We run pizza counters in warehouse stores, and staff there spread the sauce by hand, slowly and unevenly.
We want an automatic pizza sauce dispenser that stands on the floor; we will run the machines and repair them with our own technicians.

1. 300 machines a year.
2. It takes round pans from 10 in to 18 in (254 to 457 mm). Pan and base weigh up to 2 kg and stand up to 35 mm high. Staff set the pan down by eye; the machine must hold it.
3. It spreads 300 ml of tomato sauce evenly within 15 s of the key press, to within 30 mm of the pan's rim. Portions can be set up to 350 ml.
4. It holds at least 16 litres of sauce. One person changes the supply without tools, and the machine reports when it is empty.
5. Sauce comes from the chiller at 2 °C; the counter can reach 40 °C.
6. Whatever the sauce touches is either taken off by hand for washing or rinsed in place. Our water point is a 3/8 in hose at 50 psi. Crumbs must be easy to remove.
7. Power comes from a 110 V, 60 Hz outlet for a NEMA 5-15 plug. Drives and controls get by with 150 W.
8. At most 660 mm wide, 915 mm deep and 1,200 mm high. The pan sits 750 to 900 mm above the floor.
9. At most 65 kg without sauce, so that two people can move it by its frame.
10. Staff lean on things. The part that reaches over the pizza, and the edge of whatever carries the pan, must each take 150 N downwards.
11. Fingers must be kept out of the drive under the pizza, and a blocked outlet must break nothing.

The designer's answer:

**What an 18 in pizza asks for**

1. The largest pan has a radius of 228.5 mm, so sauce must reach 198.5 mm; I give the nozzle 205 mm. A layer 2.3 mm thick over that circle is π × 205² × 2.3 = 304 ml. At 40 ml/s it takes about 8 s. The load cases are 20 N of pizza, 150 N from a hand, 185 N of sauce in a full vat, and a pump stalled at 3 bar.

**Turning the pizza under one nozzle**

2. A gantry over a still pizza needs 410 mm of travel on two axes. A fixed row of outlets 25 mm apart needs eight of them, each with its own flow and its own bore to clean. A turntable with one nozzle needs 230 mm of travel and one outlet. At 90 rpm the spiral's pitch grows from about 9 mm at the rim to 25 mm towards the middle, and the nozzle's 25 × 6.5 mm slot lies along the travel, so the ribbons meet.

**Gripping any pan with the table's own motor**

3. One recessed disc per pan size means discs to store and swap. A gripper motor on the table needs slip rings. Instead the motor turns a drive plate under the disc. Three levers, 180 mm long on a 108 mm crank radius, draw pins inward along slots until they meet the pan; then the disc turns too. Three sprung pads hold the disc back: 3 × 9 N × 0.35 × 0.147 m = 1.4 N m. A short reversal runs the pins out onto ramps, which sink them below the surface.
4. The disc is HDPE, 546 × 10 mm. Eight wheels at radius 269 mm carry its rim, and the gearbox's bearings only centre it. A 150 N hand over one wheel bends its 6 mm axle over 4 mm: 29 MPa.
5. Disc, pizza and grippers have about 0.14 kg m². Reaching 9.4 rad/s in 1.3 s takes 1.0 N m, and with the pads 2.4 N m. A NEMA 23 stepper with a 15:1 gearbox gives 3 N m rated and 4.5 N m peak. The hub slips off the keyed shaft, so the table lifts away without tools once the nozzle is off.

**Reaching over the pizza without letting sauce into the tower**

6. The arm is a 30 × 1.5 mm stainless tube, clamped 304 mm behind the nozzle. A 150 N hand gives 150 × 304 / 912 mm³ = 50 MPa. If one of the two carriages took the whole 48 N m, its ball rows would see 3.2 kN over the 15 mm rail, against a rating of 11.4 kN.
7. The hand loads the right bed bracket most with the arm fully right. It takes 133 N of the hand, and the bed's front edge presses with 133 × 384 / 72 = 709 N. At 20.8 mm from the bend, and if it spreads over half the bracket's length, 65 × 3 mm of sheet, that is about 150 MPa; 304 yields at about 205 MPa. The press lies near the bracket's front end and may spread less, and the tower's wall behind it is only 1.2 mm thick, so this needs a load test. A gusset at each bracket's front end, welded to the tower's front wall too, must take the press; its size and welds are to be worked out first.
8. A NEMA 17 stepper with an 8 mm lead screw gives 70 N at up to 80 mm/s. The spiral needs 37.5 mm/s. Starting a 1.3 kg arm in 0.1 s takes about 1 N; the rest is for the drag of band and hose.
9. Bellows over the arm's window would hold sauce in their folds. A smooth belting band runs round four rollers and moves with the arm.

**Metering cold sauce**

10. A peristaltic pump would roll 304 ml / 133 mm² = 2.3 m of 13 mm hose for every pizza, and the operator would keep replacing it. A piston of 63 mm bore and 125 mm stroke holds 390 ml and wears one O-ring. Its drive gives 600 N, or 1.9 bar; the 900 N peak is 2.9 bar. At 3 bar the 3.5 mm barrel wall sees 2.7 MPa. 40 ml/s needs 12.8 mm/s of the 25 available.
11. From the same head, an upright pump would reach 621 mm, into the base at 607. A level one would end 350 mm left of centre. Rising at 30° it ends at 301 mm.
12. The 18-litre vat tilts 9° forward, so the last sauce gathers at the suction tube's foot. A thumb latch frees the hose. Sauce draws a vacuum and air does not, so a vacuum switch reports an empty vat.
13. Rinse water enters at the inlet plug's end and sweeps the pump's passages. A suction hose clamped to the pump could only be washed by drawing water through it from the vat, so a second thumb-latch coupling joins it there. The nozzle twists off, and the crumb tray slides out.

**Power, cables and hoses**

14. Bought units: a 48 V, 150 W supply, the three steppers, pump driver, rail, keypad, display, emergency button, sensors, valves, vat and couplings. A splash guard roofs the supply and boards and walls them off from the hose.
15. One cable with a gland at each end feeds the pump unit. The 19 mm delivery hose rises through the tower's floor and runs inside the arm's 27 mm bore.

**Making 300 a year**

At this number I avoid moulds and dies.
- Panels, levers and brackets: 304 sheet (5052 aluminium for crumb tray and splash guard), laser cut and folded. Flat blanks and standard bends need no tooling of their own.
- Stand: 304 square tube, sawn and welded.
- Disc: routed from plate, with slots and grooves open to a straight cutter.
- Pins, wheels, barrel and piston: turned, so round about one axis apart from spanner flats on some pins.
- Pump head, inlet block and elbow: acetal, milled.
- Actuator blocks: 6061, sawn from bar and milled.
- Nozzle: clear copolyester, turned and milled.

**Assembly and service**

1. Weld the stand; press in its feet.
2. Weld the base; fit keypad, emergency button, table motor, sensors and wheels.
3. Weld the tower; fit supply, boards, front rollers, actuator, rear rollers and band.
4. Bolt base and tower to the stand; add the splash guard, then the arm.
5. Build the pump into its box and bolt the box to the shelf.
6. Lay hoses and cables; close the tower.
7. Build the grippers under the upturned disc and lower it onto the shaft.
8. Add nozzle, crumb tray and vat; clip on the suction hose.

The rear covers unscrew for repairs. Opening the pump takes tools.

**Check against the brief**

- Pans of 254 to 457 mm: met. The pins stand at radius 131 to 232.5 mm, in slots from 120 to 254.5. At 18 in the shoes have just met the ramps, so the 9 mm pins sit about 1 mm lower.
- 35 mm height: met; the nozzle's mouth is 43.7 mm above the table. 2 kg: met for carrying and turning; whether about 4 N a pin centres so heavy a pan is to be tested.
- 300 ml in 15 s: to be tested. Spreading takes 8 s and run-up 1.3 s; the slow closing of the grippers comes on top. Evenness: to be tested.
- 30 mm from the rim: met, 23.5 mm. 350 ml: met, 390 ml.
- 16 litres, changed without tools: met; on its slant the 18-litre vat holds about 17 litres. Empty signal: to be tested.
- Sauce at 2 °C, counter at 40 °C: to be tested.
- Washing: nozzle, table, vat, tray and suction hose come off by hand; the rinse of pump, delivery hose and elbow is to be tested. The 3/8 in water hose fits the water valve's barb; that the valve stands 50 psi must be confirmed with its maker. Both of the hose's couplings must be airtight, or a full vat reads as empty, and staff must free the vat's end first, or the vat can siphon out onto the floor. They must rinse the pump before they take the hose off it, or the water runs out of the open plug.
- Outlet: met, the cord ends in a NEMA 5-15 plug. 150 W: not shown; the supply can give it, but what motors and controls draw together, losses included, must be added up, and the draw at the plug is to be measured.
- Size: met, 593 × 829 × 1,075 mm; the pan sits at 815 mm.
- 65 kg: met on estimate, 50 to 60 kg dry; to be weighed.
- 150 N: on the disc's edge, met for the wheels' axles, 29 MPa where 303 yields at about 205. The disc's own strength isn't shown: only 14 mm of HDPE closes each slot at the rim, and its stress midway between wheels must be worked out; how far the disc sags there is to be tested. On the arm, missed until the bed brackets have their gussets: tube and rail hold by calculation, but the bracket and the wall behind it have little margin. With the gussets, a load test must follow.
- Fingers: missed at the disc's slots, else to be tested under the table; gaps are 2 mm at the rim, 6 mm in the bridge, 7 mm in the deck's sides and 9 mm in the disc, where a slim fingertip may dip in. The slots must narrow to 6 mm, with slimmer pins and shoe necks, whose strength is to be worked out. The pins can still nip a finger against a pan, with an estimated 4 N each; that force is to be measured before release.
- Blocked outlet: to be tested; by calculation the barrel holds 3 bar, just above what the drive can reach.
- 300 a year: met by the choice of processes.

Weak spots: the pump's end cap stands 9 mm outside the base's left side. No axis has an encoder, so a missed sensor pulse has to stop the cycle. The cancel key works only through the controller, and the main switch stands behind the turning table; so a latching emergency button beside the keypad cuts the 48 V to all three motors. Freeing it starts nothing: the controller waits for a key. Once it is struck, the pads, if dry, stop the table in about 0.14 × 9.4 / 1.4 = 0.9 s. Without the motor the levers fly out and let go of the pan; whether it stays on the table, and how long wet pads take, is to be tested.

Open points: the model that follows still lacks two changes, and both hold up its release.
- For fingers: the narrower disc slots.
- For a hand on the arm: the bed brackets' gussets.

design.py (build123d, millimetres) builds the pieces and their assembly, and ends with product, the parts list, where each made piece names the folder of its shop programs. Its other words: bodies: what moves as one, the first standing still; joins: how the copies of a body hold; joints: a tree, each at 0 in the pose drawn; after: joints that move first; holds_by: the pair that keeps a setting, or hand, or load; loose: taken away before the rest moves; stops: copies that meet at the end of a range; loops: pins that close a linkage; couples: gears, screws, belts and cables; followers: pushed along until they touch; springs: their two ends; cables: drawn only; order: each copy with the way it comes from, and how far; show: about six seconds of the product at work; comes_out: pulls right out; along: threaded on before the wire is fixed; in_place: wound, tied or threaded where it sits; carries: the load of its use; yearly: how many are made in a year; spec: the ratings, loads, sizes and flows of such a product; drives: what moves each axis; tools: tool points with their payload; unit: two parts of one bought reducer or screw. Part 1 of 5:

FILE: design.py
"""Automatic pizza sauce dispenser: turntable with pan grippers, sliding nozzle arm, piston pump, stand."""

import math

from build123d import *


# Sheet metal
T, THIN, COVER_T = 1.5, 1.2, 1  # base; tower, shelf and pump unit; the tower's cover
BEND_R = 2
SEAM = 0.2  # gap of a welded corner
EDGE_BREAK, SHORT_EDGE = 0.2, 35  # cut edges of the outer panels; screw holes and the short ends at corners stay square
RIM, RIM_SCREW = 18, 11  # return flanges that take the rear covers; their screws, from the outside

# Base
WIDTH, DECK_Z, BASE_Z = 584, 815, 607
FRONT_Y, BACK_Y, NOSE_Y = -313, 294, -391  # top of the slope, tower face, foot of the slope
SLOPE, NOSE_LIP = 49, 14
DROP = (FRONT_Y - NOSE_Y) * math.tan(math.radians(SLOPE))
SKIRT = 77  # the deck's side flanges, butt-welded to the sides and dressed
OPENING_D = 550
SIDE_SLOT, SIDE_SLOT_DOWN, SIDE_SLOTS_Y = (18, 7), 24, (-261, -40, 181)
SIDE_FOOT, SIDE_RETURN, DECK_RETURN = 45, 35, 25
TOWER_SCREWS_DECK = [(x, DECK_Z - 15) for x in (-200, 0, 220)]  # x, z
TOWER_SCREWS_SIDE = [(278, BASE_Z + z) for z in (16, 52, 115)]
BRIDGE_Z, BRIDGE_FRONT, BRIDGE_FLANGE = 750, -282, 16  # with its front and rear walls the bridge shuts the grippers in
BRIDGE_RIB, BRIDGE_RIB_Y = (20, 12), 50  # angles under it: height, foot
CRUMB_SLOT, CRUMB_SLOT_R, CRUMB_SLOTS = (84, 6), 216, 24  # let crumbs through the bridge, but no finger
CRUMB_TRAY, CRUMB_Y = (516, 620, 20), -36
TRAY_GUIDE_H, TRAY_PLAY, TRAY_MOUTH, TRAY_STOP = 12, 1.5, (30, 8), 12  # strips beside the crumb tray: length and flare of the mouth, rear stop

# Stand
LEG, TOP_RAIL, TUBE_WALL, TUBE_R, FOOT_H = 32, 25, 1.5, 3, 38
LEG_X, LEG_Y, LOW_RAIL_Z = 265, (-375, 301), 104
RAIL_FRONT, RAIL_SIDE = 2 * LEG_X - LEG, LEG_Y[1] - LEG_Y[0] - LEG
STAND_Y, RAIL_SHIFT = sum(LEG_Y) / 2, (LEG - TOP_RAIL) / 2
VENT_D = 4  # lets the closed rails breathe while they are welded
STAND_BOLT_X, STAND_BOLTS_Y = LEG_X + RAIL_SHIFT, (STAND_Y - 260, STAND_Y + 260)
TOWER_BOLTS = [(x, LEG_Y[1] + RAIL_SHIFT) for x in (-205, 205)]  # through the rear rail: they take the pull of a hand on the arm
STAND_BOLT_HOLE, STAND_BOLT_ACCESS = 8.5, 14  # the bolt's head passes the rail's lower wall
SHELF_Z, SHELF_H = 92, 29  # its upper face; its flanges

# Keypad, in its own plane
KEYPAD, KEYPAD_R, KEYPAD_T, KEYPAD_DOWN = (300, 74), 5, 1, 3
KEY, WIDE_KEY, KEY_PITCH, KEY_ROWS = (19, 16), (45, 16), 24.5, (4.5, -20)
KEYS = [(-131.5 + k * KEY_PITCH, y) for y in KEY_ROWS for k in range(5)] + [(110 + k * KEY_PITCH, y) for y in KEY_ROWS for k in range(2)]
WIDE_KEYS = [(9.5, KEY_ROWS[1]), (68, KEY_ROWS[1])]  # dispense, cancel
KEY_RIM, KEY_RIM_H, KEY_CORNER = 1.5, 0.3, 1  # the embossed border that a finger feels
KEY_TAIL, KEY_TAIL_AT, KEY_TAIL_SLOT = (21, 0.4, 4), (-22, -32), (25, 3)  # the flat tail leaves its back through a slot in the deck
DISPLAY_AT, DISPLAY_WINDOW, DISPLAY_CUT = (41.5, 17), (76, 17), (68, 14)
KEY_BOARD, KEY_BOARD_AT, KEY_POST = (190, 60), (25, 9), 8
KEY_POSTS = [(x, y) for x in (-64, 114) for y in (-15, 33)]
EMERGENCY_AT, EMERGENCY_HOLE, EMERGENCY_PLATE = (220, 3), 22.3, (60, 1)  # the emergency button, beside the keypad, on its yellow plate
EMERGENCY_THREAD, EMERGENCY_HEAD, EMERGENCY_COLLAR = (22, 1.5, 12), (40, 27), (30, 12)  # the thread's diameter, pitch and length; diameter and top of the others
EMERGENCY_TAIL, EMERGENCY_NUT, EMERGENCY_BLOCK = (18, 18), (29, 4), (30, 30, 34)  # the contacts' block is pushed onto the tail

# Turntable
DISC_D, DISC_T = 546, 10
RINGS_D, RING_GROOVE = (254, 305, 356, 406), (1.5, 0.4)  # locating rings for 10 to 16 in pans
SLOT_ANGLES, SLOT_W, SLOT_R = (90, 210, 330), 9, (120, 254.5)
CRANK, LINK = 108, 180  # corner of the drive plate from the centre; gripper pin from its swivel
CENTRE_D, CENTRE_H, CENTRE_BOSS, CENTRE_SCREW_R, END_PLAY = 38, 6, 25, 7, 0.15
PLATE_T, PLATE_CORNER, KEEPER_T = 4, 10, 3
PLATE_Z = DECK_Z - DISC_T - CENTRE_H - END_PLAY - PLATE_T
HUB_D, HUB_H, HUB_BORE, HUB_RECESS, HUB_SCREW_R = 63, 31, 14.1, (40, 4), 25
KEY_W, KEY_L, HUB_KEYWAY = 5, 20, (5.1, 9.4)  # DIN 6885 key; the keyway's width and its floor from the axis
POST_R, POST_D, POST_H, POST_SCREW_Y, POST_MAGNET_X = 147, 32, 45, 11, 10.8
# A sprung pad in each post drags on the bridge: 3 x 9 N x 0.35 x 147 mm = 1.4 N m. That keeps the grippers shut against the 0.45 N m
# with which the levers fly out at 90 rpm, and holds the disc still against the 0.7 N m that it takes to park them.
PAD_D, PAD_NOSE, PAD_L, PAD_FLOAT, PAD_BORE, PAD_PIN_DOWN = 12, (10, 7), 30, 1.5, (12.2, 41), 34  # it floats 1.5 each way on its cross pin
PAD_WIRE, PAD_SPRING_D, PAD_COILS, PAD_FREE = 0.8, 10, 6, 33
WHEEL_R, WHEEL_ANGLES = 269, [22.5 + 45 * k for k in range(8)]  # the wheels carry the disc's rim, outside all that turns with it
WHEEL_D, WHEEL_W, WHEEL_RECESS, WHEEL_PLAY, AXLE_D = 26, 7, (10, 1.7), 0.5, 6
WHEEL_Z = DECK_Z - DISC_T - WHEEL_D / 2
WHEEL_BLOCK, WHEEL_BLOCK_SCREW_Y = (12, 24, 50), 7
RAMP_R, RAMP_L, RAMP_W, RAMP_H, RAMP_TOE, RAMP_CREST = 236, 25, 44, 11, 0.5, 7  # far enough out for an 18 in pan; the shoe parks on the flat crest
RAMP_GROOVE, RAMP_GROOVE_END, RAMP_SCREWS, RAMP_SEAT = 10, 17.5, [(18.5, -16), (18.5, 16)], 5
INSERT_D, DISC_INSERT, ELBOW_INSERT, INSERT_ROOM = 5, 8, 5, 0.3  # knurled M4 inserts, set hot
MAGNET, MAGNET_BORE, MAGNET_LIP = (6, 3), 6.1, (5, 0.6)  # the posts' rims are staked hot over their magnets
SMALL_R = 1.5  # bends of lever and clevis
SWIVEL_D, PIN_PLAY = 6, 0.3  # the last is the end play of swivels, pivots and rollers
BUSH_D, BUSH_FLANGE, BUSH_DOWN = 9, (12, 2.4), 3.6  # each swivel runs in a bush 10 long, which stands out under the plate
SWIVEL_HEAD, SWIVEL_FLATS, HEAD_FLATS_TURN = (10, 2), 8, 45
CLEVIS_W, CLEVIS_X, CLEVIS_BOTTOM = 17.6, (-10, 34), -20.5
PIVOT_X, PIVOT_Z, PIVOT_D = 26, -14.5, 4
LEVER_W, LEVER_Z, LEVER_TAIL, LEVER_HEEL, LEVER_NOSE, LEVER_SLOT = 14, (-21.5, -9.5), -7, 16, 8, (6, 3.6)
LEVER_MAGNET, LEVER_MAGNET_X = (6, 6), 7.5
SHOE_D, SHOE_TOP, SHOE_ROUND = 20, DECK_Z - DISC_T - 1 - PLATE_Z, 3
PIN_D, PIN_SHANK, PIN_THREAD, PIN_PROUD, PIN_HEAD, PIN_FLATS = 8, 5.5, 4, 9, 2, 6  # a roller of the head's diameter meets the pan
SPRING_WIRE, SPRING_D, SPRING_COILS, SPRING_FREE = 0.7, 7, 5, 19
SPRING_TOP, SPRING_BOTTOM = -BUSH_DOWN - T - 2, LEVER_Z[0] + T
COLLAR_D, COLLAR_H, COLLAR_RECESS, COLLAR_BORE, COLLAR_SINK = 68, 11, 2, 17, (9.5, 5.3)
BASE_SENSOR, PAN_SENSOR = (0, 162, BRIDGE_Z + 4), (-76, 76, BRIDGE_Z + 10.5)  # their tips, under the sweep of a lever whose pin a pan holds down
SENSOR_D, SENSOR_L = 8, 40
BRIDGE_EARTH_AT = (200, 215)
PAN_D, PAN_T, DOUGH_D, DOUGH_T, CRUST, SAUCE_R = 440, 1.5, 436, 6, (18, 3), (156, 199)

# Tower
TOWER_DEPTH, TOWER_TOP = 142, 1075
TOWER_H, WRAP_DEPTH = TOWER_TOP - BASE_Z, TOWER_DEPTH - THIN
SLOT_Z, ARM_Z = 942, 937
WINDOW_X, WINDOW_H, WINDOW_R = (-42, 222), 52, 14
STRIP_L, STRIP_H, STRIP_T, STRIP_RISE, STRIP_STEP, STRIP_FLANGE, STRIP_GAP = 557, 51, 1, 3, 5, 10.5, 1
STRIP_SCREWS = [(x, SLOT_Z + z) for z in (46, -46) for x in (-122, 122)]
END_CAP, END_CAP_X, END_SCREW_Z = (11, 76, 3), 284.5, 20
SWITCH_AT, BREAKER_AT = (-188, 1036), (-14, 1052)
BAND_H, BAND_T = 64, 0.5
BAND_LAP, BAND_JOGGLE, BAND_TAKE_UP = 28, (0.6, 25), (-5, 2)  # its two ends lap so far past the arm, which passes through both; the rear spindles slide in slots to tension it
ROLLER_D, ROLLER_X, ROLLER_Y = 24, 266, (305, 418)
ROLLER_FLANGE, ROLLER_H, ROLLER_BORE, ROLLER_SLIT = (26, 2.5), 70, 8, (24, 76)
BRACKET_Z, BRACKET_Y, BRACKET_W, BRACKET_L, BRACKET_H, BRACKET_T = 875, 363, 40, 131, 25, 3
COVER_SCREWS_Z = (30, TOWER_H / 2, TOWER_H - 30)
LOOM_GROMMET, HOSE_GROMMET, RISER_GROMMET = (25, 19, 31, 2), (25, 19, 30, 2.2), (35, 28, 42, 2.2)  # hole, bore, flange and its thickness
PSU_AT, LOOM_AT = (-110, 690), (235, 728)  # x, z on the tower's front wall
EARTH_AT, BOND_AT = (-232, 650), (-232, 760)  # studs for the cord's earth alone, and for the other panels
CORD_AT, PUMP_CABLE_AT, HOSE_AT = (-215, 385), (-110, 350), (90, 400)  # x, y in the tower's floor
GUARD_T, GUARD_X, GUARD_TOP, GUARD_ROOF_Z, GUARD_DEPTH = 1, (-215, 272), 812, (790, 765), 77  # roofs the supply and the boards, and walls them off from the hose
GUARD_LIP, GUARD_CHEEK, GUARD_RELIEF = 15, (-66, 136), 5  # its drip edge; x and depth of the cheek that shuts the hose's well
FLOOR_DRAINS, FLOOR_DRAIN_D = [(-160, 410), (0, 410), (200, 410), (150, 345)], 6
RECEPTACLE = (4, 9, 20)  # insulated, on each tab of switch and breaker

# Arm actuator
ARM_X, ARM_TRAVEL = 162, (-25, 205)
BED_X, BED_Y, BED_T = 272, (312, 392), 8
BED_Z = BRACKET_Z + BED_T
BED_SCREWS = [(x, y) for x in (-264, 264) for y in (323, 384)]
RAIL_X, RAIL_Y, BLOCKS_X = 51, 322, (-78, -8)
SCREW_Y, SCREW_UP, ARM_LEAD, DRIVE_X, STEADY_X, FOOT_SCREW_Y = 365, 22, 8, -165, 221, 8  # the bearing block stands beyond the hose's travel
DRIVE_BRACKET, STEADY, STEADY_BEARING = (8, 44, 44), (12, 24, 34), (8, 16, 5)  # bearing 688
STEADY_SEAT, STEADY_BORE, NUT_BORE = 15.99, 14, 10.5
CARRIAGE_X, CARRIAGE_Y, CARRIAGE_T, CARRIAGE_SINK = (-110, 33), (-20, 30), 8, 4.3
CLAMP_W, CLAMP_L, CLAMP_FOOT, CLAMP_SCREW_X, CLAMP_TOP, CLAMP_PINCH, CLAMP_SLIT, CLAMP_BORE = 44, 36, 9, 27.5, 27, 20.5, 3, 30.05
NUT_BLOCK_X, NUT_BLOCK_L, NUT_BLOCK_Y, NUT_BLOCK_Z, NUT_BOLT_X, NUT_BOLT_Y = -52, 30, (18, 56), (-26, 7), 9, 23.5
STOP_BLOCK, STOP_Y, BUMPER = (12, 20, 43), 325, (12, 5)
DOWEL, DOWEL_PROUD, DOWEL_SOCKET, RAIL_DOWEL_X, DRIVE_DOWEL_Y = (3, 10), 3, (3.1, 4), 150, 17  # the rail lies against two, motor bracket and bearing block stand on theirs
LOCATOR_Y, LOCATOR_HOLE = 10, 5.1  # a screw through the clamp enters the tube: it sets the arm's reach, and the nozzle upright

# Arm and nozzle
TUBE_D, TUBE_Y, SLEEVE_D = 30, (48, 345), 30.5
STEM_D, STEM_END, ELBOW_SCREWS_Y = 26.7, 86, (55, 65)  # the elbow's stem in the tube, and its screws from below
ELBOW_W, ELBOW_L, ELBOW_TOP, ELBOW_BOTTOM, ELBOW_ROUND = 42, 54, 15.5, -15.5, 4
NECK_D, NECK_BOTTOM, SPIGOT_D, SPIGOT_BOTTOM, PASSAGE_D = 36, -40, 30, -50, 10
LUG_D, LUG_L, LUG_TIP, LUG_Z, LUG_SEAT = 3, 8, 17.2, -44.5, 6.5
FACE_GROOVE, NOZZLE_GAP = (2.7, 1.4), 0.2  # for O-rings of 2 mm cord; the locked nozzle bears on its O-ring alone
NOZZLE_D, NOZZLE_COLLAR, NOZZLE_H, NOZZLE_TAPER, NOZZLE_TIP = 38, (40, 11), 38, 11, 30
NOZZLE_MOUTH, NOZZLE_LAND = (25, 6.5), 7  # a slot along the arm's travel, which lays a ribbon as wide as the spiral's widest pitch
NOZZLE_Z, NOZZLE_CHAMBER, FLUTE_D, FLUTE_R, FLUTE_TOP = NECK_BOTTOM - 0.3, 26, 12, 21, -13
LOCK_R, LOCK_CUTTER, LOCK_W, LOCK_TURN, LOCK_NOTCH = 17.5, 16, 3.2, 40, 5
DIFFUSER, DIFFUSER_CROSS = (29, 2, 12, 13, 6.5), 7  # flange and its thickness, stem and overall length, bore for a 1/4 in brush; the bore ends in a cross hole, which breaks the jet

# Pump unit
BOX_W, BOX_Y, BOX_TOP = 364, (-23, 76), 389
TRAY_Z = SHELF_Z + THIN
BOX_Z = TRAY_Z + BEND_R
BOX_NOTCH, BOX_RIM_NOTCH, BOX_SCREWS_Z = (322, 369), 312, (112, 240, 379)
TRAY_FRONT, TRAY_H, TRAY_SCREWS = -330, 20, [(x, y) for x in (-120, 120) for y in (-295, 30)]
BRACE_FOOT, BRACE_HEAD, BRACE_LAP = (-256, -195), (270, 340), 14
BLOCK_W, PUMP_LEAN = 85, 30
PUMP_AT = (76, BOX_Y[0] + THIN + BLOCK_W / 2, 195)  # middle of the head's face
BORE, BARREL_D, BARREL, BARREL_PLAY = 63, 70, (-6, 164), 0.1  # its seats along the pump's axis, as the next ones; the tie rods hold them apart, and the barrel presses on its O-ring alone
PISTON_AT, PISTON_TRAVEL, PISTON_L = 80, (-4, 121), 40  # at the end of each fill its back pushes what has leaked past it into the drain
PISTON_SEAL, PISTON_GROOVE, PISTON_GROOVE_Z = (56, 3.5), (56.8, 5), 5  # one O-ring, squeezed 11%
MOTOR_PLATE, MOTOR_PLATE_SCREWS = (160, 178), [(-12, 171), (12, 171)]
ROD_D, ROD_PITCH, ROD_STUD, ROD_FLATS = 12, 66, 18, (10, 130, 142)  # flats: across, from, to
NEMA_23, NEMA_23_PITCH, NEMA_23_PILOT = 56.4, 47.14, (38.1, 1.6)
PUMP_MOTOR_L, LEAD, LEAD_D, LEAD_SPAN, LEAD_NUT_D = 76, 5, 10, (PISTON_L + 4, 268), 20
GUIDE_TUBE, GUIDE_TUBE_L, GUIDE_FLANGE, GUIDE_SCREW_Y, SLIDER, SLIDER_L, SLIDER_R = 30, 167, (56, 3), 22.5, 26.6, 20, 4
PUMP_SENSORS, GUIDE_END_D, GUIDE_PIN = (270, 395), 8, (3, 26)  # a cross pin keeps the lead screw from turning
HEAD_RIGHT, PORT_X, PORT_D, CROSS_UP = 80, 50, 14, 18
HEAD_TOP = BLOCK_W / 2 * math.cos(math.radians(PUMP_LEAN))
HEAD_BOTTOM = HEAD_TOP - BLOCK_W
HEAD_SCREWS, RISER_THREAD, RISER_SEAT = [(25, -15), (68, 15)], (26, 1.5, 11), 14
VALVE_FLANGE, VALVE_BILL, VALVE_SQUEEZE, VALVE_POCKET, VALVE_SEAT = (24, 2), (15, 18), 0.4, (18, 24), 23.8
INLET_BLOCK, INLET_BOLT, INLET_PASSAGE, INLET_ACCESS = (60, 36), (20, 16), 13, 14  # a key reaches its two bolts through holes in tray and shelf
WATER_Y, WATER_JET, VACUUM_NOSE = 24, 4, 11.8  # rinse water enters at the inlet plug's end; the vacuum switch's diaphragm is flush with the passage
DRAIN_X, DRAIN_Z, DRAIN_D, DRAIN_BARB = -30, 168, 6, (10, 3, 6, 10, 4)  # at the lowest point behind the piston; the barb's hexagon and its height, tail and its length, bore
DRAIN_AT, DRAIN_TUBE = (-112, 5), 8  # its tube leaves through tray and shelf, where a worn seal shows
G_HALF, G_QUARTER = (20.955, 1.814), (13.157, 1.337)  # ISO 228 pipe threads
HALF_SEAL, QUARTER_SEAL = (28.58, 2.49), (20.57, 2.03)  # their bonded seals
HOSE_D, HOSE_GRIP, HOSE_CLAMP = 19, 16, (18.4, 19.8, 7)  # food hose of 1/2 in bore, its length on each tail, and its ear clamps
TAIL_D, TAIL_BARB, TAIL_L = 13, 14.3, 24
ARM_BARB_HEX = (17, 6)
RISER_D, RISER_TOP, RISER_FLATS = 28, 394, (24, 60, 76)
OUTLET_BODY, OUTLET_K, OUTLET_REACH, OUTLET_BORE = 22, 16, 34, 10
DRIVER, DRIVER_AT, DRIVER_PITCH, DRIVER_EAR = (118, 75, 34), (22, 180), 112, 3
PUMP_EARTH_AT = (-150, 270)
VAT_AT, VAT_TILT, VAT_STAND, VAT_STAND_R, VAT_RING = (0, -184, 149), 9, (344, 280), 4, 214
VAT_R, VAT_H, VAT_BAND, VAT_WALL, LID_Z = (132, 146, 150, 152), 324, 250, 2.2, 316
VAT_GRIP = (20, 20, 16, 14, 3)  # a handle: reach, height, drop from the rim, corner, wall
VAT_HANDLE, VAT_TICK, VAT_TICKS_Z = 84, (12, 1.2, 0.4), range(38, 300, 33)  # its band stops beside each handle; a tick every 2 litres
DIP_D, DIP_WALL, DIP_LEAN, DIP_DOWN, DIP_UP, DIP_BEND, DIP_END = 14, 1, 16, 303, 25, (70, 35), 26
DIP_LEAD, DIP_LEAD_ANGLE, DIP_LEAD_ROUND = 0.5, 15, 0.2  # lead-in for the strainer's O-ring, which is squeezed 0.4 (ISO 3601-2)
NIPPLE_COLLAR, NIPPLE_D, NIPPLE_L, NIPPLE_GROOVE, LATCH_GROOVE = (18, 5, 8), 14.6, 22, (12.2, 17, 19), (12.6, 10, 12)  # the quick coupling's plug: each a diameter, from, to
COUPLING_D, COUPLING_BORE, COUPLING_L, COUPLING_LATCH, LATCH_BITE = 24, 14.8, 27, (14, 4, 10), 0.7  # its socket stays on the hose when the vat is changed
STRAINER = (28, 30, 12, 6.5)  # diameter, length, depth of its socket, holes
STRAINER_BORE, STRAINER_GROOVE = 14.3, (17.2, 5, 2.65)  # an O-ring holds it on the tube

# Boards: size, middle on the wall (x, z), and their sockets
PCB_T, PCB_POST, PCB_INSET = 1.6, 10, 5
MAIN_BOARD, MAIN_AT = (150, 90), (70, 668)
TABLE_BOARD, TABLE_AT = (90, 90), (200, 668)
PUMP_BOARD, PUMP_BOARD_AT = (100, 70), (-55, 155)
MAIN_PLUGS = {"arm motor": (42, 36), "emergency": (25, 36), "limit": (8, 36), "home": (-7, 36), "keypad": (-24, 36), "base sensor": (-42, 36), "pan sensor": (-57, 36),
              "supply": (54, -36), "table power": (30, -36), "pump": (4, -36), "table": (-45, -36)}
TABLE_PLUGS = {"motor": (0, 36), "power": (-22, -36), "signals": (14, -36)}
PUMP_PLUGS = {"main": (-22, 27), "limit": (6, 27), "home": (24, 27), "driver": (29, -27), "driver power": (-28, -27), "valve": (-8, -27), "vacuum": (10, -27)}
KEY_PLUGS = {"main": (94, 27), "display": (-40, 27), "keys": (KEY_TAIL_AT[0], -10)}

# Metric fasteners
PITCH = {2: 0.4, 3: 0.5, 4: 0.7, 5: 0.8, 6: 1, 8: 1.25}
CLEAR = {3: 3.4, 4: 4.5, 5: 5.5, 6: 6.6}
CAP_HEAD, BUTTON_HEAD, PAN_HEAD = {3: 5.5, 4: 7, 5: 8.5, 6: 10}, {4: (7.6, 2.2), 5: (9.5, 2.75), 6: (10.5, 3.3)}, {2: (4, 1.6), 3: (5.6, 2.4)}
SOCKET, SMALL_SOCKET, FLATS = {3: 2.5, 4: 3, 5: 4, 6: 5}, {4: 2.5, 5: 3, 6: 4}, {2: 4, 4: 7, 5: 8, 8: 13}
SUNK_HEAD = 9  # ISO 10642 M4
CLINCH = {4: (5.4, 7.9, 2), 5: (6.4, 8.7, 2), 6: (8.7, 11, 4)}  # hole, body, height
STANDOFF_HOLE = 4.2

# Bought: Table motor, NEMA 23, with its planetary gearbox
TABLE_MOTOR_L, TABLE_MOTOR_REAR = 56, 12  # the motor's length, and its rear end cap
TABLE_ROTOR, TABLE_ROTOR_SHAFT, TABLE_AIR_GAP = (35, 30), 6.35, 0.1  # the rotor's diameter and length; its shaft carries the first sun wheel
GEARBOX_D, GEARBOX_L, GEARBOX_RATIO = 60, 60, 15
GEARBOX_PILOT, GEARBOX_PCD, GEARBOX_DEEP = (40, 3), 52, 10  # centring boss; circle and depth of its four M5 threads
TABLE_MOTOR_D, TABLE_MOTOR_SL = 14, 37  # the shaft, and its length from the gearbox's face
TABLE_KEYWAY = (4, 25)  # its floor from the axis, and its length from the shaft's end
TABLE_MOTOR_WIRE = 2  # lead's outer diameter

# Bought: Arm motor, NEMA 17, with its lead screw and nut
ARM_DRIVE_S = 42.3  # side of the square flange
ARM_DRIVE_L = 48  # body length behind the flange's face
ARM_DRIVE_P = 31  # pitch of the four screw holes
ARM_DRIVE_HOLE = 3  # tapped screw hole's thread
ARM_DRIVE_DEEP = 4.5  # depth of the screw hole
ARM_DRIVE_PILOT = 22  # centring boss's diameter
ARM_DRIVE_PH = 2  # centring boss's height
ARM_DRIVE_D = 8  # screw's outer diameter
ARM_DRIVE_SL = 400  # screw's length from the flange's face
ARM_DRIVE_FRONT = 8  # front end cap's thickness
ARM_DRIVE_REAR = 9  # rear end cap's thickness
ARM_DRIVE_CH = 4.5  # chamfer of the four corners
ARM_DRIVE_NUT = 22  # nut flange's diameter
ARM_DRIVE_NT = 3.5  # nut flange's thickness
ARM_DRIVE_NB = 10.2  # nut barrel's diameter
ARM_DRIVE_NL = 15  # nut's whole length
ARM_DRIVE_NP = 16  # circle of the nut's four screw holes
ARM_DRIVE_NH = 3.5  # nut's screw hole

# Bought: Profile rail 15 and its carriages
TRACK_L = 380  # rail length; cut to order
TRACK_WR = 15  # rail width
TRACK_HR = 15  # rail height
TRACK_WAIST = 11  # rail width between the ball tracks
TRACK_PITCH = 60  # rail holes' pitch
TRACK_END = 6  # least distance from a rail hole to the rail's end
TRACK_HOLE = 4.5  # rail's screw hole
TRACK_HEAD = 7.5  # counterbore diameter
TRACK_SINK = 5.3  # counterbore depth
TRACK_H = 28  # height from the rail's underside to the carriage's top
TRACK_GAP = 4.3  # carriage's height above the rail's underside
TRACK_W = 34  # carriage width
TRACK_BODY = 34  # carriage width below the flange; W where it has none
TRACK_FLANGE = 7  # flange thickness
TRACK_LC = 61.4  # carriage length over its end caps
TRACK_LB = 39.4  # length of its steel block
TRACK_BX = 26  # carriage holes' pitch along the rail
TRACK_BY = 26  # carriage holes' pitch across
TRACK_TH = 4  # carriage holes' thread
TRACK_DEEP = 5  # carriage holes' thread depth

# Bought: Shaft seal
LIP_D = 14  # shaft diameter
LIP_OD = 24  # outer diameter, of the housing's bore
LIP_W = 7  # width
LIP_DUST = 0  # dust lips: 0 for type A, 1 for type AS

# Bought: Power supply
PSU_L = 159  # length
PSU_W = 97  # width
PSU_H = 30  # height
PSU_HOLES = [[-58.5, -38.5], [-58.5, 38.5], [58.5, -38.5], [58.5, 38.5]]  # threaded holes in the base, x and y
PSU_THREAD = 3  # their thread
PSU_SCREW_IN = 2  # how deep a screw may enter the base
PSU_ENDS = 7  # screw terminals
PSU_PITCH = 9.5  # terminals, centre to centre
PSU_STEP = 17  # length of the terminals' end
PSU_VENTS = [16, 10]  # ventilation holes along and across
PSU_VENT_X = -8.5  # middle of the ventilation holes
PSU_FAN = []  # fan diameter; none if it cools by itself

# Bought: Display
LCD_W = 80  # width of the board
LCD_H = 36  # height of the board
LCD_PCB = 1.6  # thickness of the board
LCD_HX = 75  # screw holes, apart along x
LCD_HY = 31  # screw holes, apart along y
LCD_HOLE = 2.5  # screw hole
LCD_BEZEL_W = 71.3  # metal frame, width
LCD_BEZEL_H = 24.3  # metal frame, height
LCD_FRONT = 7.6  # metal frame's face over the board
LCD_VIEW_W = 64.5  # viewing area, width
LCD_VIEW_H = 16  # viewing area, height
LCD_COLS = 16  # characters in a line (1: one field of dots)
LCD_LINES = 2  # lines (1: one field of dots)
LCD_CELL_W = 2.95  # width of a character, or of the field of dots
LCD_CELL_H = 5.55  # height of a character, or of the field of dots
LCD_STEP_X = 3.55  # character to character
LCD_STEP_Y = 5.95  # line to line
LCD_PINS = 16  # holes in the pin row, 2.54 apart
LCD_PIN_X = -32.0  # pin 1, from the middle
LCD_PIN_Y = 15.5  # pin row, from the middle
LCD_BACK = 10.5  # depth behind the board's front face

# Bought: Main switch
MAINS_L = 31  # rim length, in front of the panel
MAINS_W = 25  # rim width
MAINS_RIM = 2.2  # rim thickness
MAINS_CUT_L = 28.5  # cut-out length
MAINS_CUT_W = 22  # cut-out width
MAINS_PANEL_MIN = 0.8  # thinnest panel
MAINS_PANEL_MAX = 3  # thickest panel
MAINS_DEPTH = 17  # body depth behind the panel's front, without the tabs
MAINS_TILT = 8  # tilt of the rocker to either side
MAINS_TAB_W = 6.3  # width of the push-on tabs
MAINS_TAB_L = 9  # length of the tabs
MAINS_TABS = [[0, -5.5], [0, 5.5], [10, -5.5], [10, 5.5]]  # tabs' places, x and y

# Bought: Cord gland
GLAND_D = 16  # entry thread, major diameter
GLAND_TL = 8  # length of the entry thread, from the hexagon
GLAND_RING = 1  # sealing ring under the hexagon, squeezed
GLAND_S = 19  # spanner size of body and dome nut
GLAND_H = 23  # height above the panel, tightened
GLAND_HEX = 5.5  # top of the body's hexagon above the panel
GLAND_NECK = 16.1  # neck inside the dome nut
GLAND_SEAL = 13.2  # outside of the seal
GLAND_CMAX = 10  # thickest cable
GLAND_NS = 22  # spanner size of the locknut
GLAND_NT = 5  # thickness of the locknut
GLAND_PANEL = 2  # panel between sealing ring and locknut, as drawn

# Bought: Mains plug, NEMA 5-15P
CORD_PITCH = 12.7  # from blade to blade
CORD_BLADE = 6.35  # width of the live blade
CORD_NEUTRAL = 6.35  # width of the neutral blade
CORD_THICK = 1.52  # blade thickness
CORD_LONG = 17.5  # length of the blades
CORD_PIN = 4.75  # earth pin's diameter (0 = no earth)
CORD_PIN_Y = 11.89  # earth pin below the blades
CORD_PIN_LONG = 20.6  # length of the earth pin
CORD_W = 26  # body's width
CORD_D = 27  # body's depth
CORD_OFF = 5.2  # body's middle below the blades
CORD_BODY = 26  # length of the body
CORD_RELIEF = 20  # length of the ribbed bend relief
CORD_CW = 7.8  # cord's width
CORD_CD = 7.8  # cord's thickness

# Bought: Earth lug
LUG_HOLE = 4.3  # hole in the ring
LUG_B = 8  # ring's outer diameter
LUG_T = 0.75  # ring thickness
LUG_F = 7  # from the stud's axis to the sleeve
LUG_H = 10  # sleeve length
LUG_BARREL = 3.3  # barrel's outer diameter; its bore is BARREL - 2 T
LUG_BARRELL = 4.8  # barrel length
LUG_SLEEVE = 4.3  # sleeve diameter before crimping

# Bought: Inlet plug
INLET_D = 20.955  # thread's major diameter
INLET_PITCH = 1.814  # thread pitch
INLET_L = 13  # thread length
INLET_HEX = 26  # hexagon across flats
INLET_HEX_H = 8  # hexagon height
INLET_BORE = 10  # waterway
INLET_H = 43  # overall length

# Bought: Tube cap
ENDCAP_DEEP, ENDCAP_WALL, ENDCAP_END = 16, 1.6, 2  # length over the guide tube, wall, thickness of the end

# Sizes that follow from the bought units
CARRIAGE_Z = BED_Z + TRACK_H
SCREW_Z = BED_Z + SCREW_UP
NUT_AXIS = (SCREW_Y - RAIL_Y, SCREW_Z - CARRIAGE_Z)  # y and z on the carriage
RAIL_SCREWS = [(RAIL_X + k * TRACK_PITCH, RAIL_Y) for k in range(-3, 4)]
BLOCK_SCREWS = [(x + i * TRACK_BX / 2, j * TRACK_BY / 2) for x in BLOCKS_X for i in (-1, 1) for j in (-1, 1)]
STOPS_X = (ARM_TRAVEL[0] + CARRIAGE_X[0] - BUMPER[1] - STOP_BLOCK[0] / 2, ARM_TRAVEL[1] + CARRIAGE_X[1] + BUMPER[1] + STOP_BLOCK[0] / 2)
STOP_SCREWS_Y = (-5, 5)
ARM_SENSORS = [(x + NUT_BLOCK_X, RAIL_Y + NUT_BOLT_Y) for x in ARM_TRAVEL[::-1]]  # home, limit
NEMA_17_HOLES = [(i * ARM_DRIVE_P / 2, j * ARM_DRIVE_P / 2) for i in (-1, 1) for j in (-1, 1)]  # NEMA 17 face
NEMA_23_HOLES = [(i * NEMA_23_PITCH / 2, j * NEMA_23_PITCH / 2) for i in (-1, 1) for j in (-1, 1)]  # NEMA 23 face
ROD_HOLES = [(i * ROD_PITCH / 2, j * ROD_PITCH / 2) for i in (-1, 1) for j in (-1, 1)]
LCD_HOLES = [(DISPLAY_AT[0] + i * LCD_HX / 2, DISPLAY_AT[1] + j * LCD_HY / 2) for i in (-1, 1) for j in (-1, 1)]
END_SCREWS = [(i * END_CAP_X, SLOT_Z + j * END_SCREW_Z) for i in (-1, 1) for j in (-1, 1)]
TOWER_SCREWS = TOWER_SCREWS_DECK + [(i * x, z) for i in (1, -1) for x, z in TOWER_SCREWS_SIDE]
MOTOR_BACK = MOTOR_PLATE[1] + PUMP_MOTOR_L
INLET_Z = HEAD_BOTTOM - INLET_BLOCK[1] / 2

LOW = (Align.CENTER, Align.CENTER, Align.MIN)
HIGH = (Align.CENTER, Align.CENTER, Align.MAX)
CUT = Mode.SUBTRACT
UP, DOWN, RIGHT, LEFT, BACK, FRONT = (0, 0, 1), (0, 0, -1), (1, 0, 0), (-1, 0, 0), (0, 1, 0), (0, -1, 0)


def polar(radius, angle):
    return radius * math.cos(math.radians(angle)), radius * math.sin(math.radians(angle))


def facing(origin, way, across=None):
    """A place whose z points the given way."""
    return Location(Plane(origin, x_dir=across or (BACK if way[0] else RIGHT), z_dir=way))


def board_holes(size):
    return [(i * (size[0] / 2 - PCB_INSET), j * (size[1] / 2 - PCB_INSET)) for i in (-1, 1) for j in (-1, 1)]


def spot(place, x=0, y=0, z=0):
    """Where a point of a placed piece lies."""
    return tuple((place * Pos(x, y, z)).position)


def heading(place, way=UP):
    return tuple(Vector(spot(place, *way)) - place.position)


# Frames of the parts that lean
KEYPAD_PLACE = Pos(0, (FRONT_Y + NOSE_Y) / 2, -DROP / 2) * Rot(SLOPE, 0, 0) * Pos(0, -KEYPAD_DOWN, 0)  # on the deck
PUMP_AXIS = Rot(0, PUMP_LEAN - 90, 0)
PUMP = Pos(*PUMP_AT) * PUMP_AXIS
VAT = Pos(*VAT_AT) * Rot(VAT_TILT, 0, 0)
DIP = Pos(0, 0, LID_Z) * Rot(-DIP_LEAN, 0, 0)  # in the vat
PUMP_SCREWS = [(PUMP_AT[0] + x, PUMP_AT[2] + z) for x, z in HEAD_SCREWS] + [spot(PUMP, x, 0, z)[::2] for x, z in MOTOR_PLATE_SCREWS]
INLET_AT = (PUMP_AT[0] + PORT_X, PUMP_AT[2] + INLET_Z)
WATER_BARB_X = INLET_AT[0] - INLET_BLOCK[0] / 2 - QUARTER_SEAL[1] - 16
BOX_SCREWS = [(i * (BOX_W / 2 - RIM_SCREW), z) for i in (-1, 1) for z in BOX_SCREWS_Z] + [(0, BOX_TOP - RIM_SCREW), (0, SHELF_Z + RIM_SCREW)]
INLET_BOLTS = [(PORT_X + i * INLET_BOLT[0], i * INLET_BOLT[1]) for i in (-1, 1)]
SHELF_PORTS = [((PUMP_AT[0] + x, PUMP_AT[1] + y), INLET_ACCESS) for x, y in INLET_BOLTS] + [(DRAIN_AT, DRAIN_TUBE + 2)]
COVER_SCREWS = [(i * (WIDTH / 2 - RIM_SCREW), z) for i in (-1, 1) for z in COVER_SCREWS_Z] + [(0, TOWER_H - RIM_SCREW), (0, RIM_SCREW)]
GEARBOX_HOLES = [polar(GEARBOX_PCD / 2, a) for a in (45, 135, 225, 315)]
WHEEL_BLOCKS = [Rot(0, 0, a) * Pos(WHEEL_R + WHEEL_W / 2 + WHEEL_PLAY + WHEEL_BLOCK[0] / 2, 0, BRIDGE_Z) for a in WHEEL_ANGLES]
WHEEL_BLOCK_HOLES = [(0, -WHEEL_BLOCK_SCREW_Y), (0, WHEEL_BLOCK_SCREW_Y)]
POST_HOLES = [(0, -POST_SCREW_Y), (0, POST_SCREW_Y)]
GUIDE_HOLES = [(x, i * GUIDE_SCREW_Y) for x in (-10, 10) for i in (-1, 1)]
DISC_INSERTS = ([polar(CENTRE_SCREW_R, a) for a in SLOT_ANGLES]
                + [spot(Rot(0, 0, a + 60), POST_R, y)[:2] for a in SLOT_ANGLES for _, y in POST_HOLES]
                + [spot(Rot(0, 0, a), RAMP_R + x, y)[:2] for a in SLOT_ANGLES for x, y in RAMP_SCREWS])


def outline(points, plane=Plane.XY):
    """A closed sketch through (u, v), or (u, v, corner radius)."""
    with BuildSketch() as sketch:
        Polygon(*[p[:2] for p in points], align=None)
        for u, v, radius in (p for p in points if len(p) > 2):
            fillet(sketch.vertices().sort_by_distance((u, v, 0))[0], radius)
    face = sketch.sketch.face()
    return plane * (face if face.normal_at().Z > 0 else -face)


def folded(points, plane, t=T, r=BEND_R):
    """The section of a folded sheet: one face follows the points, the metal lies to their left."""
    path = [Vector(p) for p in points]
    ways = [(b - a).normalized() for a, b in zip(path, path[1:])]
    near, far = [], []
    for p, a, b in zip(path, ways[:1] + ways, ways + ways[-1:]):
        q = p + Vector(-a.Y - b.Y, a.X + b.X) * (t / (1 + a.dot(b)))
        turn = a.cross(b).Z
        radii = [(), ()] if abs(turn) < 1e-9 else [(r + t,), (r,)] if turn > 0 else [(r,), (r + t,)]
        near.append((p.X, p.Y, *radii[0]))
        far.append((q.X, q.Y, *radii[1]))
    return outline(near + far[::-1], plane)


def channel(width, height, plane, t=T, r=BEND_R, at=(0, 0)):
    """A U that stands on its web."""
    u, v = at
    return folded([(u - width / 2, v + height), (u - width / 2, v), (u + width / 2, v), (u + width / 2, v + height)], plane, t, r)


def spin(profile):
    """Turns a profile of (radius, z) about z."""
    revolve(outline(profile, Plane.XZ), Axis.Z)


def holes(places, d, depth):
    """Holes that go down from each place."""
    with Locations(*places):
        Cylinder(d / 2, depth, align=HIGH, mode=CUT)


def tapped(places, d, depth, pitch=None):
    """Blind threads, with their tap drill 2.5 pitches deeper."""
    pitch = pitch or PITCH[d]
    holes(places, d, depth)
    holes(places, round(d - pitch, 1), depth + 2.5 * pitch)


def inserts(places, length):
    holes(places, INSERT_D, length + INSERT_ROOM)


def on_top(points, z=0):
    return [Pos(x, y, z) for x, y in points]


def on_bottom(points, z=0):
    return [facing((x, y, z), DOWN) for x, y in points]


def on_front(points, y=0):
    return [facing((x, y, z), FRONT) for x, z in points]


def on_back(points, y=0):
    return [facing((x, y, z), BACK) for x, z in points]


def on_wall(middle, points):
    """x and z of a board's points, when it looks to the rear."""
    return [(middle[0] - x, middle[1] + y) for x, y in points]


def square_tube(side, plane):
    with BuildSketch() as section:
        RectangleRounded(side, side, TUBE_R)
        RectangleRounded(side - 2 * TUBE_WALL, side - 2 * TUBE_WALL, TUBE_R - TUBE_WALL, mode=CUT)
    return plane * section.sketch


def pan(length, width, height, t):
    """Four flanges that rise from a floor."""
    extrude(channel(length, height, Plane.XZ, t), width / 2 - BEND_R - t, both=True)
    extrude(channel(width, height, Plane.YZ, t), length / 2 - BEND_R - t, both=True)


def break_edges(sheet, size):
    """Chamfers the long cut edges and the openings of a sheet piece, on both faces."""
    if not size:
        return
    faces = {}
    for face in sheet.faces():
        for edge in face.edges():
            faces.setdefault(edge, []).append(face)
    openings = [edge for face in sheet.faces() for wire in face.inner_wires() if wire.length > SHORT_EDGE for edge in wire.edges()]
    square = [edge for edge, pair in faces.items() if abs(pair[0].normal_at(edge @ 0.5).dot(pair[-1].normal_at(edge @ 0.5))) < 0.5]
    chamfer([edge for edge in square if edge.length > SHORT_EDGE or edge in openings], size)


def wrap(width, depth, height):
    """Front, sides and return flanges of a box."""
    x = width / 2
    extrude(folded([(RIM - x, depth), (-x, depth), (-x, 0), (x, 0), (x, depth), (x - RIM, depth)], Plane.XY, THIN), height)


def wrap_end(width, depth, way):
    """The plate that is welded into the top (way = -1) or the floor (1) of a wrap, with the flange for the cover."""
    x, tab, root = width / 2 - THIN, width / 2 - RIM - SEAM, depth - THIN - BEND_R - THIN
    half = [(x, THIN, BEND_R), (x, depth - THIN, BEND_R), (tab + THIN, depth - THIN), (tab + THIN, root), (0, root)]
    extrude(outline(half[:-1] + [(-p[0], *p[1:]) for p in half[-2::-1]]), way * THIN)
    extrude(folded([(root, 0), (depth, 0), (depth, way * RIM)][::way], Plane.YZ, THIN), tab, both=True)
    holes(on_back([(0, way * RIM_SCREW)], depth), CLINCH[4][0], THIN)


# Stand
SIDE_RAIL_BOLTS, REAR_RAIL_BOLTS = [y - STAND_Y for y in STAND_BOLTS_Y], [x for x, _ in TOWER_BOLTS]


def make_leg():
    with BuildPart() as leg:
        extrude(square_tube(LEG, Plane.XY), BASE_Z - FOOT_H)
    return leg.part


def make_rail(side, length, bolts=()):
    with BuildPart() as rail:
        extrude(square_tube(side, Plane.YZ), length / 2, both=True)
        if bolts:
            holes(on_top([(x, 0) for x in bolts], side / 2), STAND_BOLT_HOLE, side)
            holes(on_bottom([(x, 0) for x in bolts], -side / 2), STAND_BOLT_ACCESS, side / 2)
        else:
            holes(on_bottom([(0, 0)], -side / 2), VENT_D, TUBE_WALL)
    return rail.part


def make_shelf(edge=EDGE_BREAK):
    with BuildPart() as shelf:
        pan(RAIL_FRONT, RAIL_SIDE, SHELF_H, THIN)
        holes(on_top([(x, y - STAND_Y) for x, y in TRAY_SCREWS], THIN), 7.5, THIN)
        for (x, y), d in SHELF_PORTS:
            holes([Pos(x, y - STAND_Y, THIN)], d, THIN)
        break_edges(shelf, edge)
    return shelf.part


# Base
def make_deck(edge=EDGE_BREAK):
    x, bend = WIDTH / 2, BEND_R + T
    slant = math.tan(math.radians(SLOPE))
    nose = [(NOSE_Y, -DROP), (NOSE_Y, -DROP - NOSE_LIP)]
    top = [(BACK_Y, -DECK_RETURN), (BACK_Y, 0), (FRONT_Y, 0)]
    start = FRONT_Y + bend * math.tan(math.radians(SLOPE / 2))
    with BuildPart() as deck:
        extrude(folded(top + nose, Plane.YZ), x - T - SEAM, both=True)
        relief = [(BACK_Y, T), (FRONT_Y - bend, T), (FRONT_Y - bend, -bend * slant), (FRONT_Y - bend + (DECK_RETURN - bend * slant) * slant, -DECK_RETURN), (BACK_Y, -DECK_RETURN)]
        for side in (-1, 1):  # the top is narrower, by its side bends
            extrude(outline(relief, Plane.YZ.offset(side * x)), bend, both=True, mode=CUT)
        extrude(folded([(x, -SKIRT), (x, 0), (-x, 0), (-x, -SKIRT)], Plane.XZ.offset(-start)), start - BACK_Y + bend)
        cheek = [(BACK_Y, -bend), (FRONT_Y - bend / slant, -bend), (FRONT_Y - SKIRT / slant, -SKIRT), (BACK_Y, -SKIRT)]
        for side in (-1, 1):
            extrude(outline(cheek, Plane.YZ.offset(side * x)), -side * T)
        with BuildSketch(Plane.YZ):
            with Locations(*[(y, -SIDE_SLOT_DOWN) for y in SIDE_SLOTS_Y]):
                SlotOverall(*SIDE_SLOT)
        extrude(amount=x, both=True, mode=CUT)
        holes([Pos()], OPENING_D, T)
        holes(on_back([(u, z - DECK_Z) for u, z in TOWER_SCREWS_DECK], BACK_Y), CLINCH[5][0], T)
        with BuildSketch(Plane(KEYPAD_PLACE)):
            with Locations(KEY_TAIL_AT):
                SlotOverall(*KEY_TAIL_SLOT)
            with Locations(*KEY_POSTS):
                Circle(STANDOFF_HOLE / 2)
            with Locations(EMERGENCY_AT):
                Circle(EMERGENCY_HOLE / 2)
            with Locations(DISPLAY_AT):
                RectangleRounded(*DISPLAY_CUT, 1)
        extrude(amount=2 * T, both=True, mode=CUT)
        break_edges(deck, edge)
    return deck.part


def make_base_side(hand, edge=EDGE_BREAK):
    x, bend, top = WIDTH / 2, BEND_R + T, DECK_Z - SKIRT - BASE_Z
    knee = DECK_Z - DROP - BASE_Z
    with BuildPart() as side:
        extrude(folded([(x - SIDE_FOOT, 0), (x, 0), (x, top)], Plane.XZ.offset(-NOSE_Y)), NOSE_Y - BACK_Y + bend)
        extrude(folded([(x, 0), (x, BACK_Y), (x - SIDE_RETURN, BACK_Y)], Plane.XY.offset(bend + T)), top - bend - T)
        extrude(outline([(NOSE_Y, knee), (FRONT_Y, knee + DROP), (NOSE_Y, knee + DROP)], Plane.YZ), x, mode=CUT)
        holes(on_top([(STAND_BOLT_X, y) for y in STAND_BOLTS_Y], T), CLINCH[6][0], T)
        holes(on_back([(u, z - BASE_Z) for u, z in TOWER_SCREWS_SIDE], BACK_Y), CLINCH[5][0], T)
        break_edges(side, edge)
        if hand < 0:
            mirror(about=Plane.YZ, mode=Mode.REPLACE)
    return side.part


def make_motor_bridge():
    """Its front wall stands under the deck, its rear wall against the deck's return and round the three nuts there: these place it for welding."""
    x, rear, bend, wall = WIDTH / 2 - T, BACK_Y - T, BEND_R + T, DECK_Z - BRIDGE_Z
    with BuildPart() as bridge:
        extrude(folded([(BRIDGE_FRONT, wall - T), (BRIDGE_FRONT, -T), (rear, -T), (rear, wall - 2 * bend)], Plane.YZ), x - bend, both=True)
        extrude(channel(2 * x, BRIDGE_FLANGE, Plane.XZ.offset(-BRIDGE_FRONT - bend), at=(0, -T)), BRIDGE_FRONT - rear + 2 * bend)
        with BuildSketch():
            with PolarLocations(CRUMB_SLOT_R, CRUMB_SLOTS):
                SlotOverall(*CRUMB_SLOT)
        extrude(amount=-T, mode=CUT)
        holes([Pos()], GEARBOX_PILOT[0] + 0.3, T)
        holes(on_top(GEARBOX_HOLES), CLEAR[5], T)
        holes(on_top([p[:2] for p in (BASE_SENSOR, PAN_SENSOR)]), SENSOR_D + 0.4, T)
        holes(on_top([spot(p, *at)[:2] for p in WHEEL_BLOCKS for at in WHEEL_BLOCK_HOLES]), CLEAR[4], T)
        holes(on_top([BRIDGE_EARTH_AT]), 4, T)
        holes(on_back([(u, z - BRIDGE_Z) for u, z in TOWER_SCREWS_DECK], rear), CLINCH[5][1] + 0.5, T)
    return bridge.part


def make_bridge_rib():
    height, foot = BRIDGE_RIB
    with BuildPart() as rib:
        extrude(folded([(foot, 0), (0, 0), (0, -height)], Plane.YZ), WIDTH / 2 - T - BEND_R - T, both=True)
    return rib.part


def make_tray_guide():
    """The right one as it lies; the left one is the same, turned over."""
    x, rear = CRUMB_TRAY[0] / 2 + TRAY_PLAY, CRUMB_Y + CRUMB_TRAY[1] / 2
    with BuildPart() as guide:
        extrude(folded([(x - TRAY_STOP, rear), (x, rear), (x, NOSE_Y + TRAY_MOUTH[0]), (x + TRAY_MOUTH[1], NOSE_Y + 2)], Plane.XY), TRAY_GUIDE_H / 2, both=True)
    return guide.part


def make_crumb_tray(edge=EDGE_BREAK):
    length, width, height = CRUMB_TRAY
    bend = BEND_R + T
    with BuildPart() as tray:
        pan(length, width, height, T)
        with Locations((0, (T - width) / 2, bend), (0, (width - T) / 2, bend)):  # the ends close the corners
            Box(length - 2 * T - 2 * SEAM, T, height - bend, align=LOW)
        break_edges(tray, edge)
    return tray.part


def make_board(size):
    with BuildPart() as board:
        Box(*size, PCB_T, align=LOW)
        holes(on_top(board_holes(size), PCB_T), 3.2, PCB_T)
    return board.part


def make_keypad_board():
    with BuildPart() as board:
        with BuildSketch():
            with Locations(KEY_BOARD_AT):
                Rectangle(*KEY_BOARD)
            with Locations(DISPLAY_AT):
                RectangleRounded(LCD_BEZEL_W + 1.7, LCD_BEZEL_H + 1.7, 1, mode=CUT)
                RectangleRounded(2 - 2 * LCD_PIN_X + 1, 2 * LCD_PIN_Y + 3, 1, mode=CUT)  # clears the display's pins
        extrude(amount=PCB_T)
        holes(on_top(KEY_POSTS, PCB_T), 3.2, PCB_T)
        holes(on_top(LCD_HOLES, PCB_T), 2.2, PCB_T)
    return board.part


# Turntable
COLLAR_SEAT = COLLAR_H - LIP_W - 0.3
COLLAR_PROFILE = [(COLLAR_BORE / 2, COLLAR_RECESS), (GEARBOX_PILOT[0] / 2 + 0.05, COLLAR_RECESS), (GEARBOX_PILOT[0] / 2 + 0.05, 0.5), (GEARBOX_PILOT[0] / 2 + 0.55, 0), (COLLAR_D / 2, 0), (COLLAR_D / 2, COLLAR_H - 1), (COLLAR_D / 2 - 1, COLLAR_H),
                  (LIP_OD / 2 + 0.5, COLLAR_H), (LIP_OD / 2, COLLAR_H - 0.5), (LIP_OD / 2, COLLAR_SEAT), (COLLAR_BORE / 2, COLLAR_SEAT)]

def make_seal_collar():
    with BuildPart() as collar:
        spin(COLLAR_PROFILE)
        holes(on_top(GEARBOX_HOLES, COLLAR_H), CLEAR[5], COLLAR_H)
        holes(on_top(GEARBOX_HOLES, COLLAR_H), *COLLAR_SINK)
    return collar.part


def make_disc():
    with BuildPart() as disc:
        Cylinder(DISC_D / 2, DISC_T, align=HIGH)
        with BuildSketch():
            for d in RINGS_D[::-1]:
                Circle((d + RING_GROOVE[0]) / 2)
                Circle((d - RING_GROOVE[0]) / 2, mode=CUT)
        extrude(amount=-RING_GROOVE[1], mode=CUT)
        with BuildSketch():
            with PolarLocations(sum(SLOT_R) / 2, len(SLOT_ANGLES), SLOT_ANGLES[0]):
                SlotCenterToCenter(SLOT_R[1] - SLOT_R[0], SLOT_W)
        extrude(amount=-DISC_T, mode=CUT)
        inserts(on_bottom(DISC_INSERTS, -DISC_T), DISC_INSERT)
    return disc.part


BOSS_END = -CENTRE_H - PLATE_T - 2 * END_PLAY
CENTRE_PROFILE = [(0, BOSS_END), (CENTRE_BOSS / 2 - 0.6, BOSS_END), (CENTRE_BOSS / 2 - 0.1, BOSS_END + 0.5), (CENTRE_BOSS / 2 - 0.1, -CENTRE_H), (CENTRE_D / 2, -CENTRE_H), (CENTRE_D / 2, 0), (0, 0)]
KEEPER_PROFILE = [(0, -KEEPER_T), (CENTRE_D / 2 - 0.5, -KEEPER_T), (CENTRE_D / 2, 0.5 - KEEPER_T), (CENTRE_D / 2, 0), (0, 0)]
HUB_PROFILE = [(HUB_BORE / 2 + 1, -HUB_H), (HUB_D / 2 - 0.5, -HUB_H), (HUB_D / 2, 0.5 - HUB_H), (HUB_D / 2, 0), (HUB_RECESS[0] / 2, 0), (HUB_RECESS[0] / 2, -HUB_RECESS[1]), (HUB_BORE / 2, -HUB_RECESS[1]), (HUB_BORE / 2, 1 - HUB_H)]
CENTRE_HOLES, HUB_HOLES = [polar(CENTRE_SCREW_R, a) for a in SLOT_ANGLES], [polar(HUB_SCREW_R, a) for a in (45, 135, 225, 315)]


def make_centre_ring():
    with BuildPart() as ring:
        spin(CENTRE_PROFILE)
        holes(on_top(CENTRE_HOLES), CLEAR[4], -BOSS_END)
    return ring.part


def make_retaining_disc():
    with BuildPart() as keeper:
        spin(KEEPER_PROFILE)
        with Locations(*on_bottom(CENTRE_HOLES, -KEEPER_T)):
            CounterSinkHole(CLEAR[4] / 2, SUNK_HEAD / 2, counter_sink_angle=90)
    return keeper.part


def make_hub():
    with BuildPart() as hub:
        spin(HUB_PROFILE)
        Box(HUB_KEYWAY[1], HUB_KEYWAY[0], HUB_H, align=(Align.MIN, Align.CENTER, Align.MAX), mode=CUT)
        with Locations(*on_bottom(HUB_HOLES, -HUB_H)):
            CounterSinkHole(CLEAR[4] / 2, SUNK_HEAD / 2, counter_sink_angle=90)
    return hub.part


PLATE_HOLES = [polar(CRANK, a) for a in (0, 120, 240)]


def make_drive_plate():
    with BuildPart() as plate:
        extrude(outline([(*polar(CRANK + 2 * PLATE_CORNER, a), PLATE_CORNER) for a in (0, 120, 240)]), PLATE_T)
        holes([Pos(0, 0, PLATE_T)], CENTRE_BOSS, PLATE_T)
        holes(on_top(HUB_HOLES, PLATE_T), 4, PLATE_T)
        holes(on_top(PLATE_HOLES, PLATE_T), BUSH_D, PLATE_T)
    return plate.part


def make_clevis():
    y, top = CLEVIS_W / 2, -BUSH_DOWN
    with BuildPart() as clevis:
        extrude(folded([(y, CLEVIS_BOTTOM), (y, top), (-y, top), (-y, CLEVIS_BOTTOM)], Plane.YZ.offset(CLEVIS_X[0]), T, SMALL_R), CLEVIS_X[1] - CLEVIS_X[0])
        fillet(clevis.edges().filter_by(Axis.Y).group_by(Axis.Z)[0], 3)
        holes([Pos(0, 0, top)], 4.2, T)
        holes(on_back([(PIVOT_X, PIVOT_Z)], y), PIVOT_D, CLEVIS_W)
    return clevis.part


def make_lever():
    bottom, top = LEVER_Z
    with BuildPart() as lever:
        extrude(channel(LEVER_W, top - bottom, Plane.YZ.offset(LEVER_HEEL), T, SMALL_R, (0, bottom)), LINK + LEVER_NOSE - LEVER_HEEL)
        with BuildSketch(Plane.XY.offset(bottom)):  # the web runs on as the tail
            with Locations((LEVER_TAIL, 0)):
                Rectangle(LEVER_HEEL - LEVER_TAIL, LEVER_W - 2 * (T + SMALL_R), align=(Align.MIN, Align.CENTER))
            SlotOverall(*LEVER_SLOT, mode=CUT)
        extrude(amount=T)
        holes([Pos(LINK, 0, bottom + T)], PIN_THREAD + 0.1, T)
        holes(on_back([(PIVOT_X, PIVOT_Z)], LEVER_W / 2), PIVOT_D, LEVER_W)
    return lever.part


BUSH_TOP, BUSH_R = PLATE_T + BUSH_FLANGE[1], BUSH_D / 2 + 0.03
BUSH_PROFILE = [(SWIVEL_D / 2, -BUSH_DOWN), (BUSH_R - 0.5, -BUSH_DOWN), (BUSH_R, 0.5 - BUSH_DOWN), (BUSH_R, PLATE_T), (BUSH_FLANGE[0] / 2, PLATE_T), (BUSH_FLANGE[0] / 2, BUSH_TOP), (SWIVEL_D / 2, BUSH_TOP)]
SWIVEL_TOP, SWIVEL_R, CLIP_Z = BUSH_TOP + PIN_PLAY, SWIVEL_D / 2 - 0.05, LEVER_Z[0] - 0.65
SWIVEL_PROFILE = [(0, CLIP_Z - 1.5), (1.2, CLIP_Z - 1.5), (1.5, CLIP_Z - 1.2), (1.5, CLIP_Z), (1.15, CLIP_Z), (1.15, LEVER_Z[0]), (1.5, LEVER_Z[0]), (1.5, SPRING_TOP - 1.5), (2, SPRING_TOP - 1),
                  (2, -BUSH_DOWN - 1.1), (1.55, -BUSH_DOWN - 1.1), (1.55, -BUSH_DOWN), (SWIVEL_R - 0.3, -BUSH_DOWN), (SWIVEL_R, 0.3 - BUSH_DOWN), (SWIVEL_R, SWIVEL_TOP),
                  (SWIVEL_HEAD[0] / 2, SWIVEL_TOP), (SWIVEL_HEAD[0] / 2, SWIVEL_TOP + SWIVEL_HEAD[1]), (0, SWIVEL_TOP + SWIVEL_HEAD[1])]


def clevis_pin(d, grip, groove, clip, head):
    """The profile of a pin with a head, and a groove for a clip so thick."""
    r = d / 2 - 0.03
    return [(0, -grip - clip - 1.6), (r - 0.4, -grip - clip - 1.6), (r, -grip - clip - 1.2), (r, -grip - clip - 0.05), (groove / 2, -grip - clip - 0.05), (groove / 2, -grip), (r, -grip), (r, 0), (head / 2, 0), (head / 2, 1.5), (0, 1.5)]


PIVOT_GRIP, PAD_PIN_GRIP, AXLE_GRIP = CLEVIS_W + PIN_PLAY, POST_D + PIN_PLAY, WHEEL_W - WHEEL_RECESS[1] + WHEEL_PLAY + WHEEL_BLOCK[0]
PIVOT_PROFILE, PAD_PIN_PROFILE = (clevis_pin(PIVOT_D, grip, 3.2, 0.6, 8) for grip in (PIVOT_GRIP, PAD_PIN_GRIP))
AXLE_PROFILE = clevis_pin(AXLE_D, AXLE_GRIP, 5, 0.7, WHEEL_RECESS[0] - 1)
TABLE_TOP, PIN_END = DECK_Z - PLATE_Z, LEVER_Z[0] - 6.5
SHOE_BORE, SHOE_NECK, PIN_TOP = PIN_SHANK + 0.1, TABLE_TOP - 0.5, TABLE_TOP + PIN_PROUD
SHOE_PROFILE = [(SHOE_BORE / 2, LEVER_Z[1]), (SHOE_D / 2, LEVER_Z[1]), (SHOE_D / 2, SHOE_TOP, SHOE_ROUND), (PIN_D / 2, SHOE_TOP), (PIN_D / 2, SHOE_NECK), (SHOE_BORE / 2, SHOE_NECK)]  # its neck slides in the slot
PIN_ROLLER_TOP = PIN_TOP - PIN_HEAD - PIN_PLAY
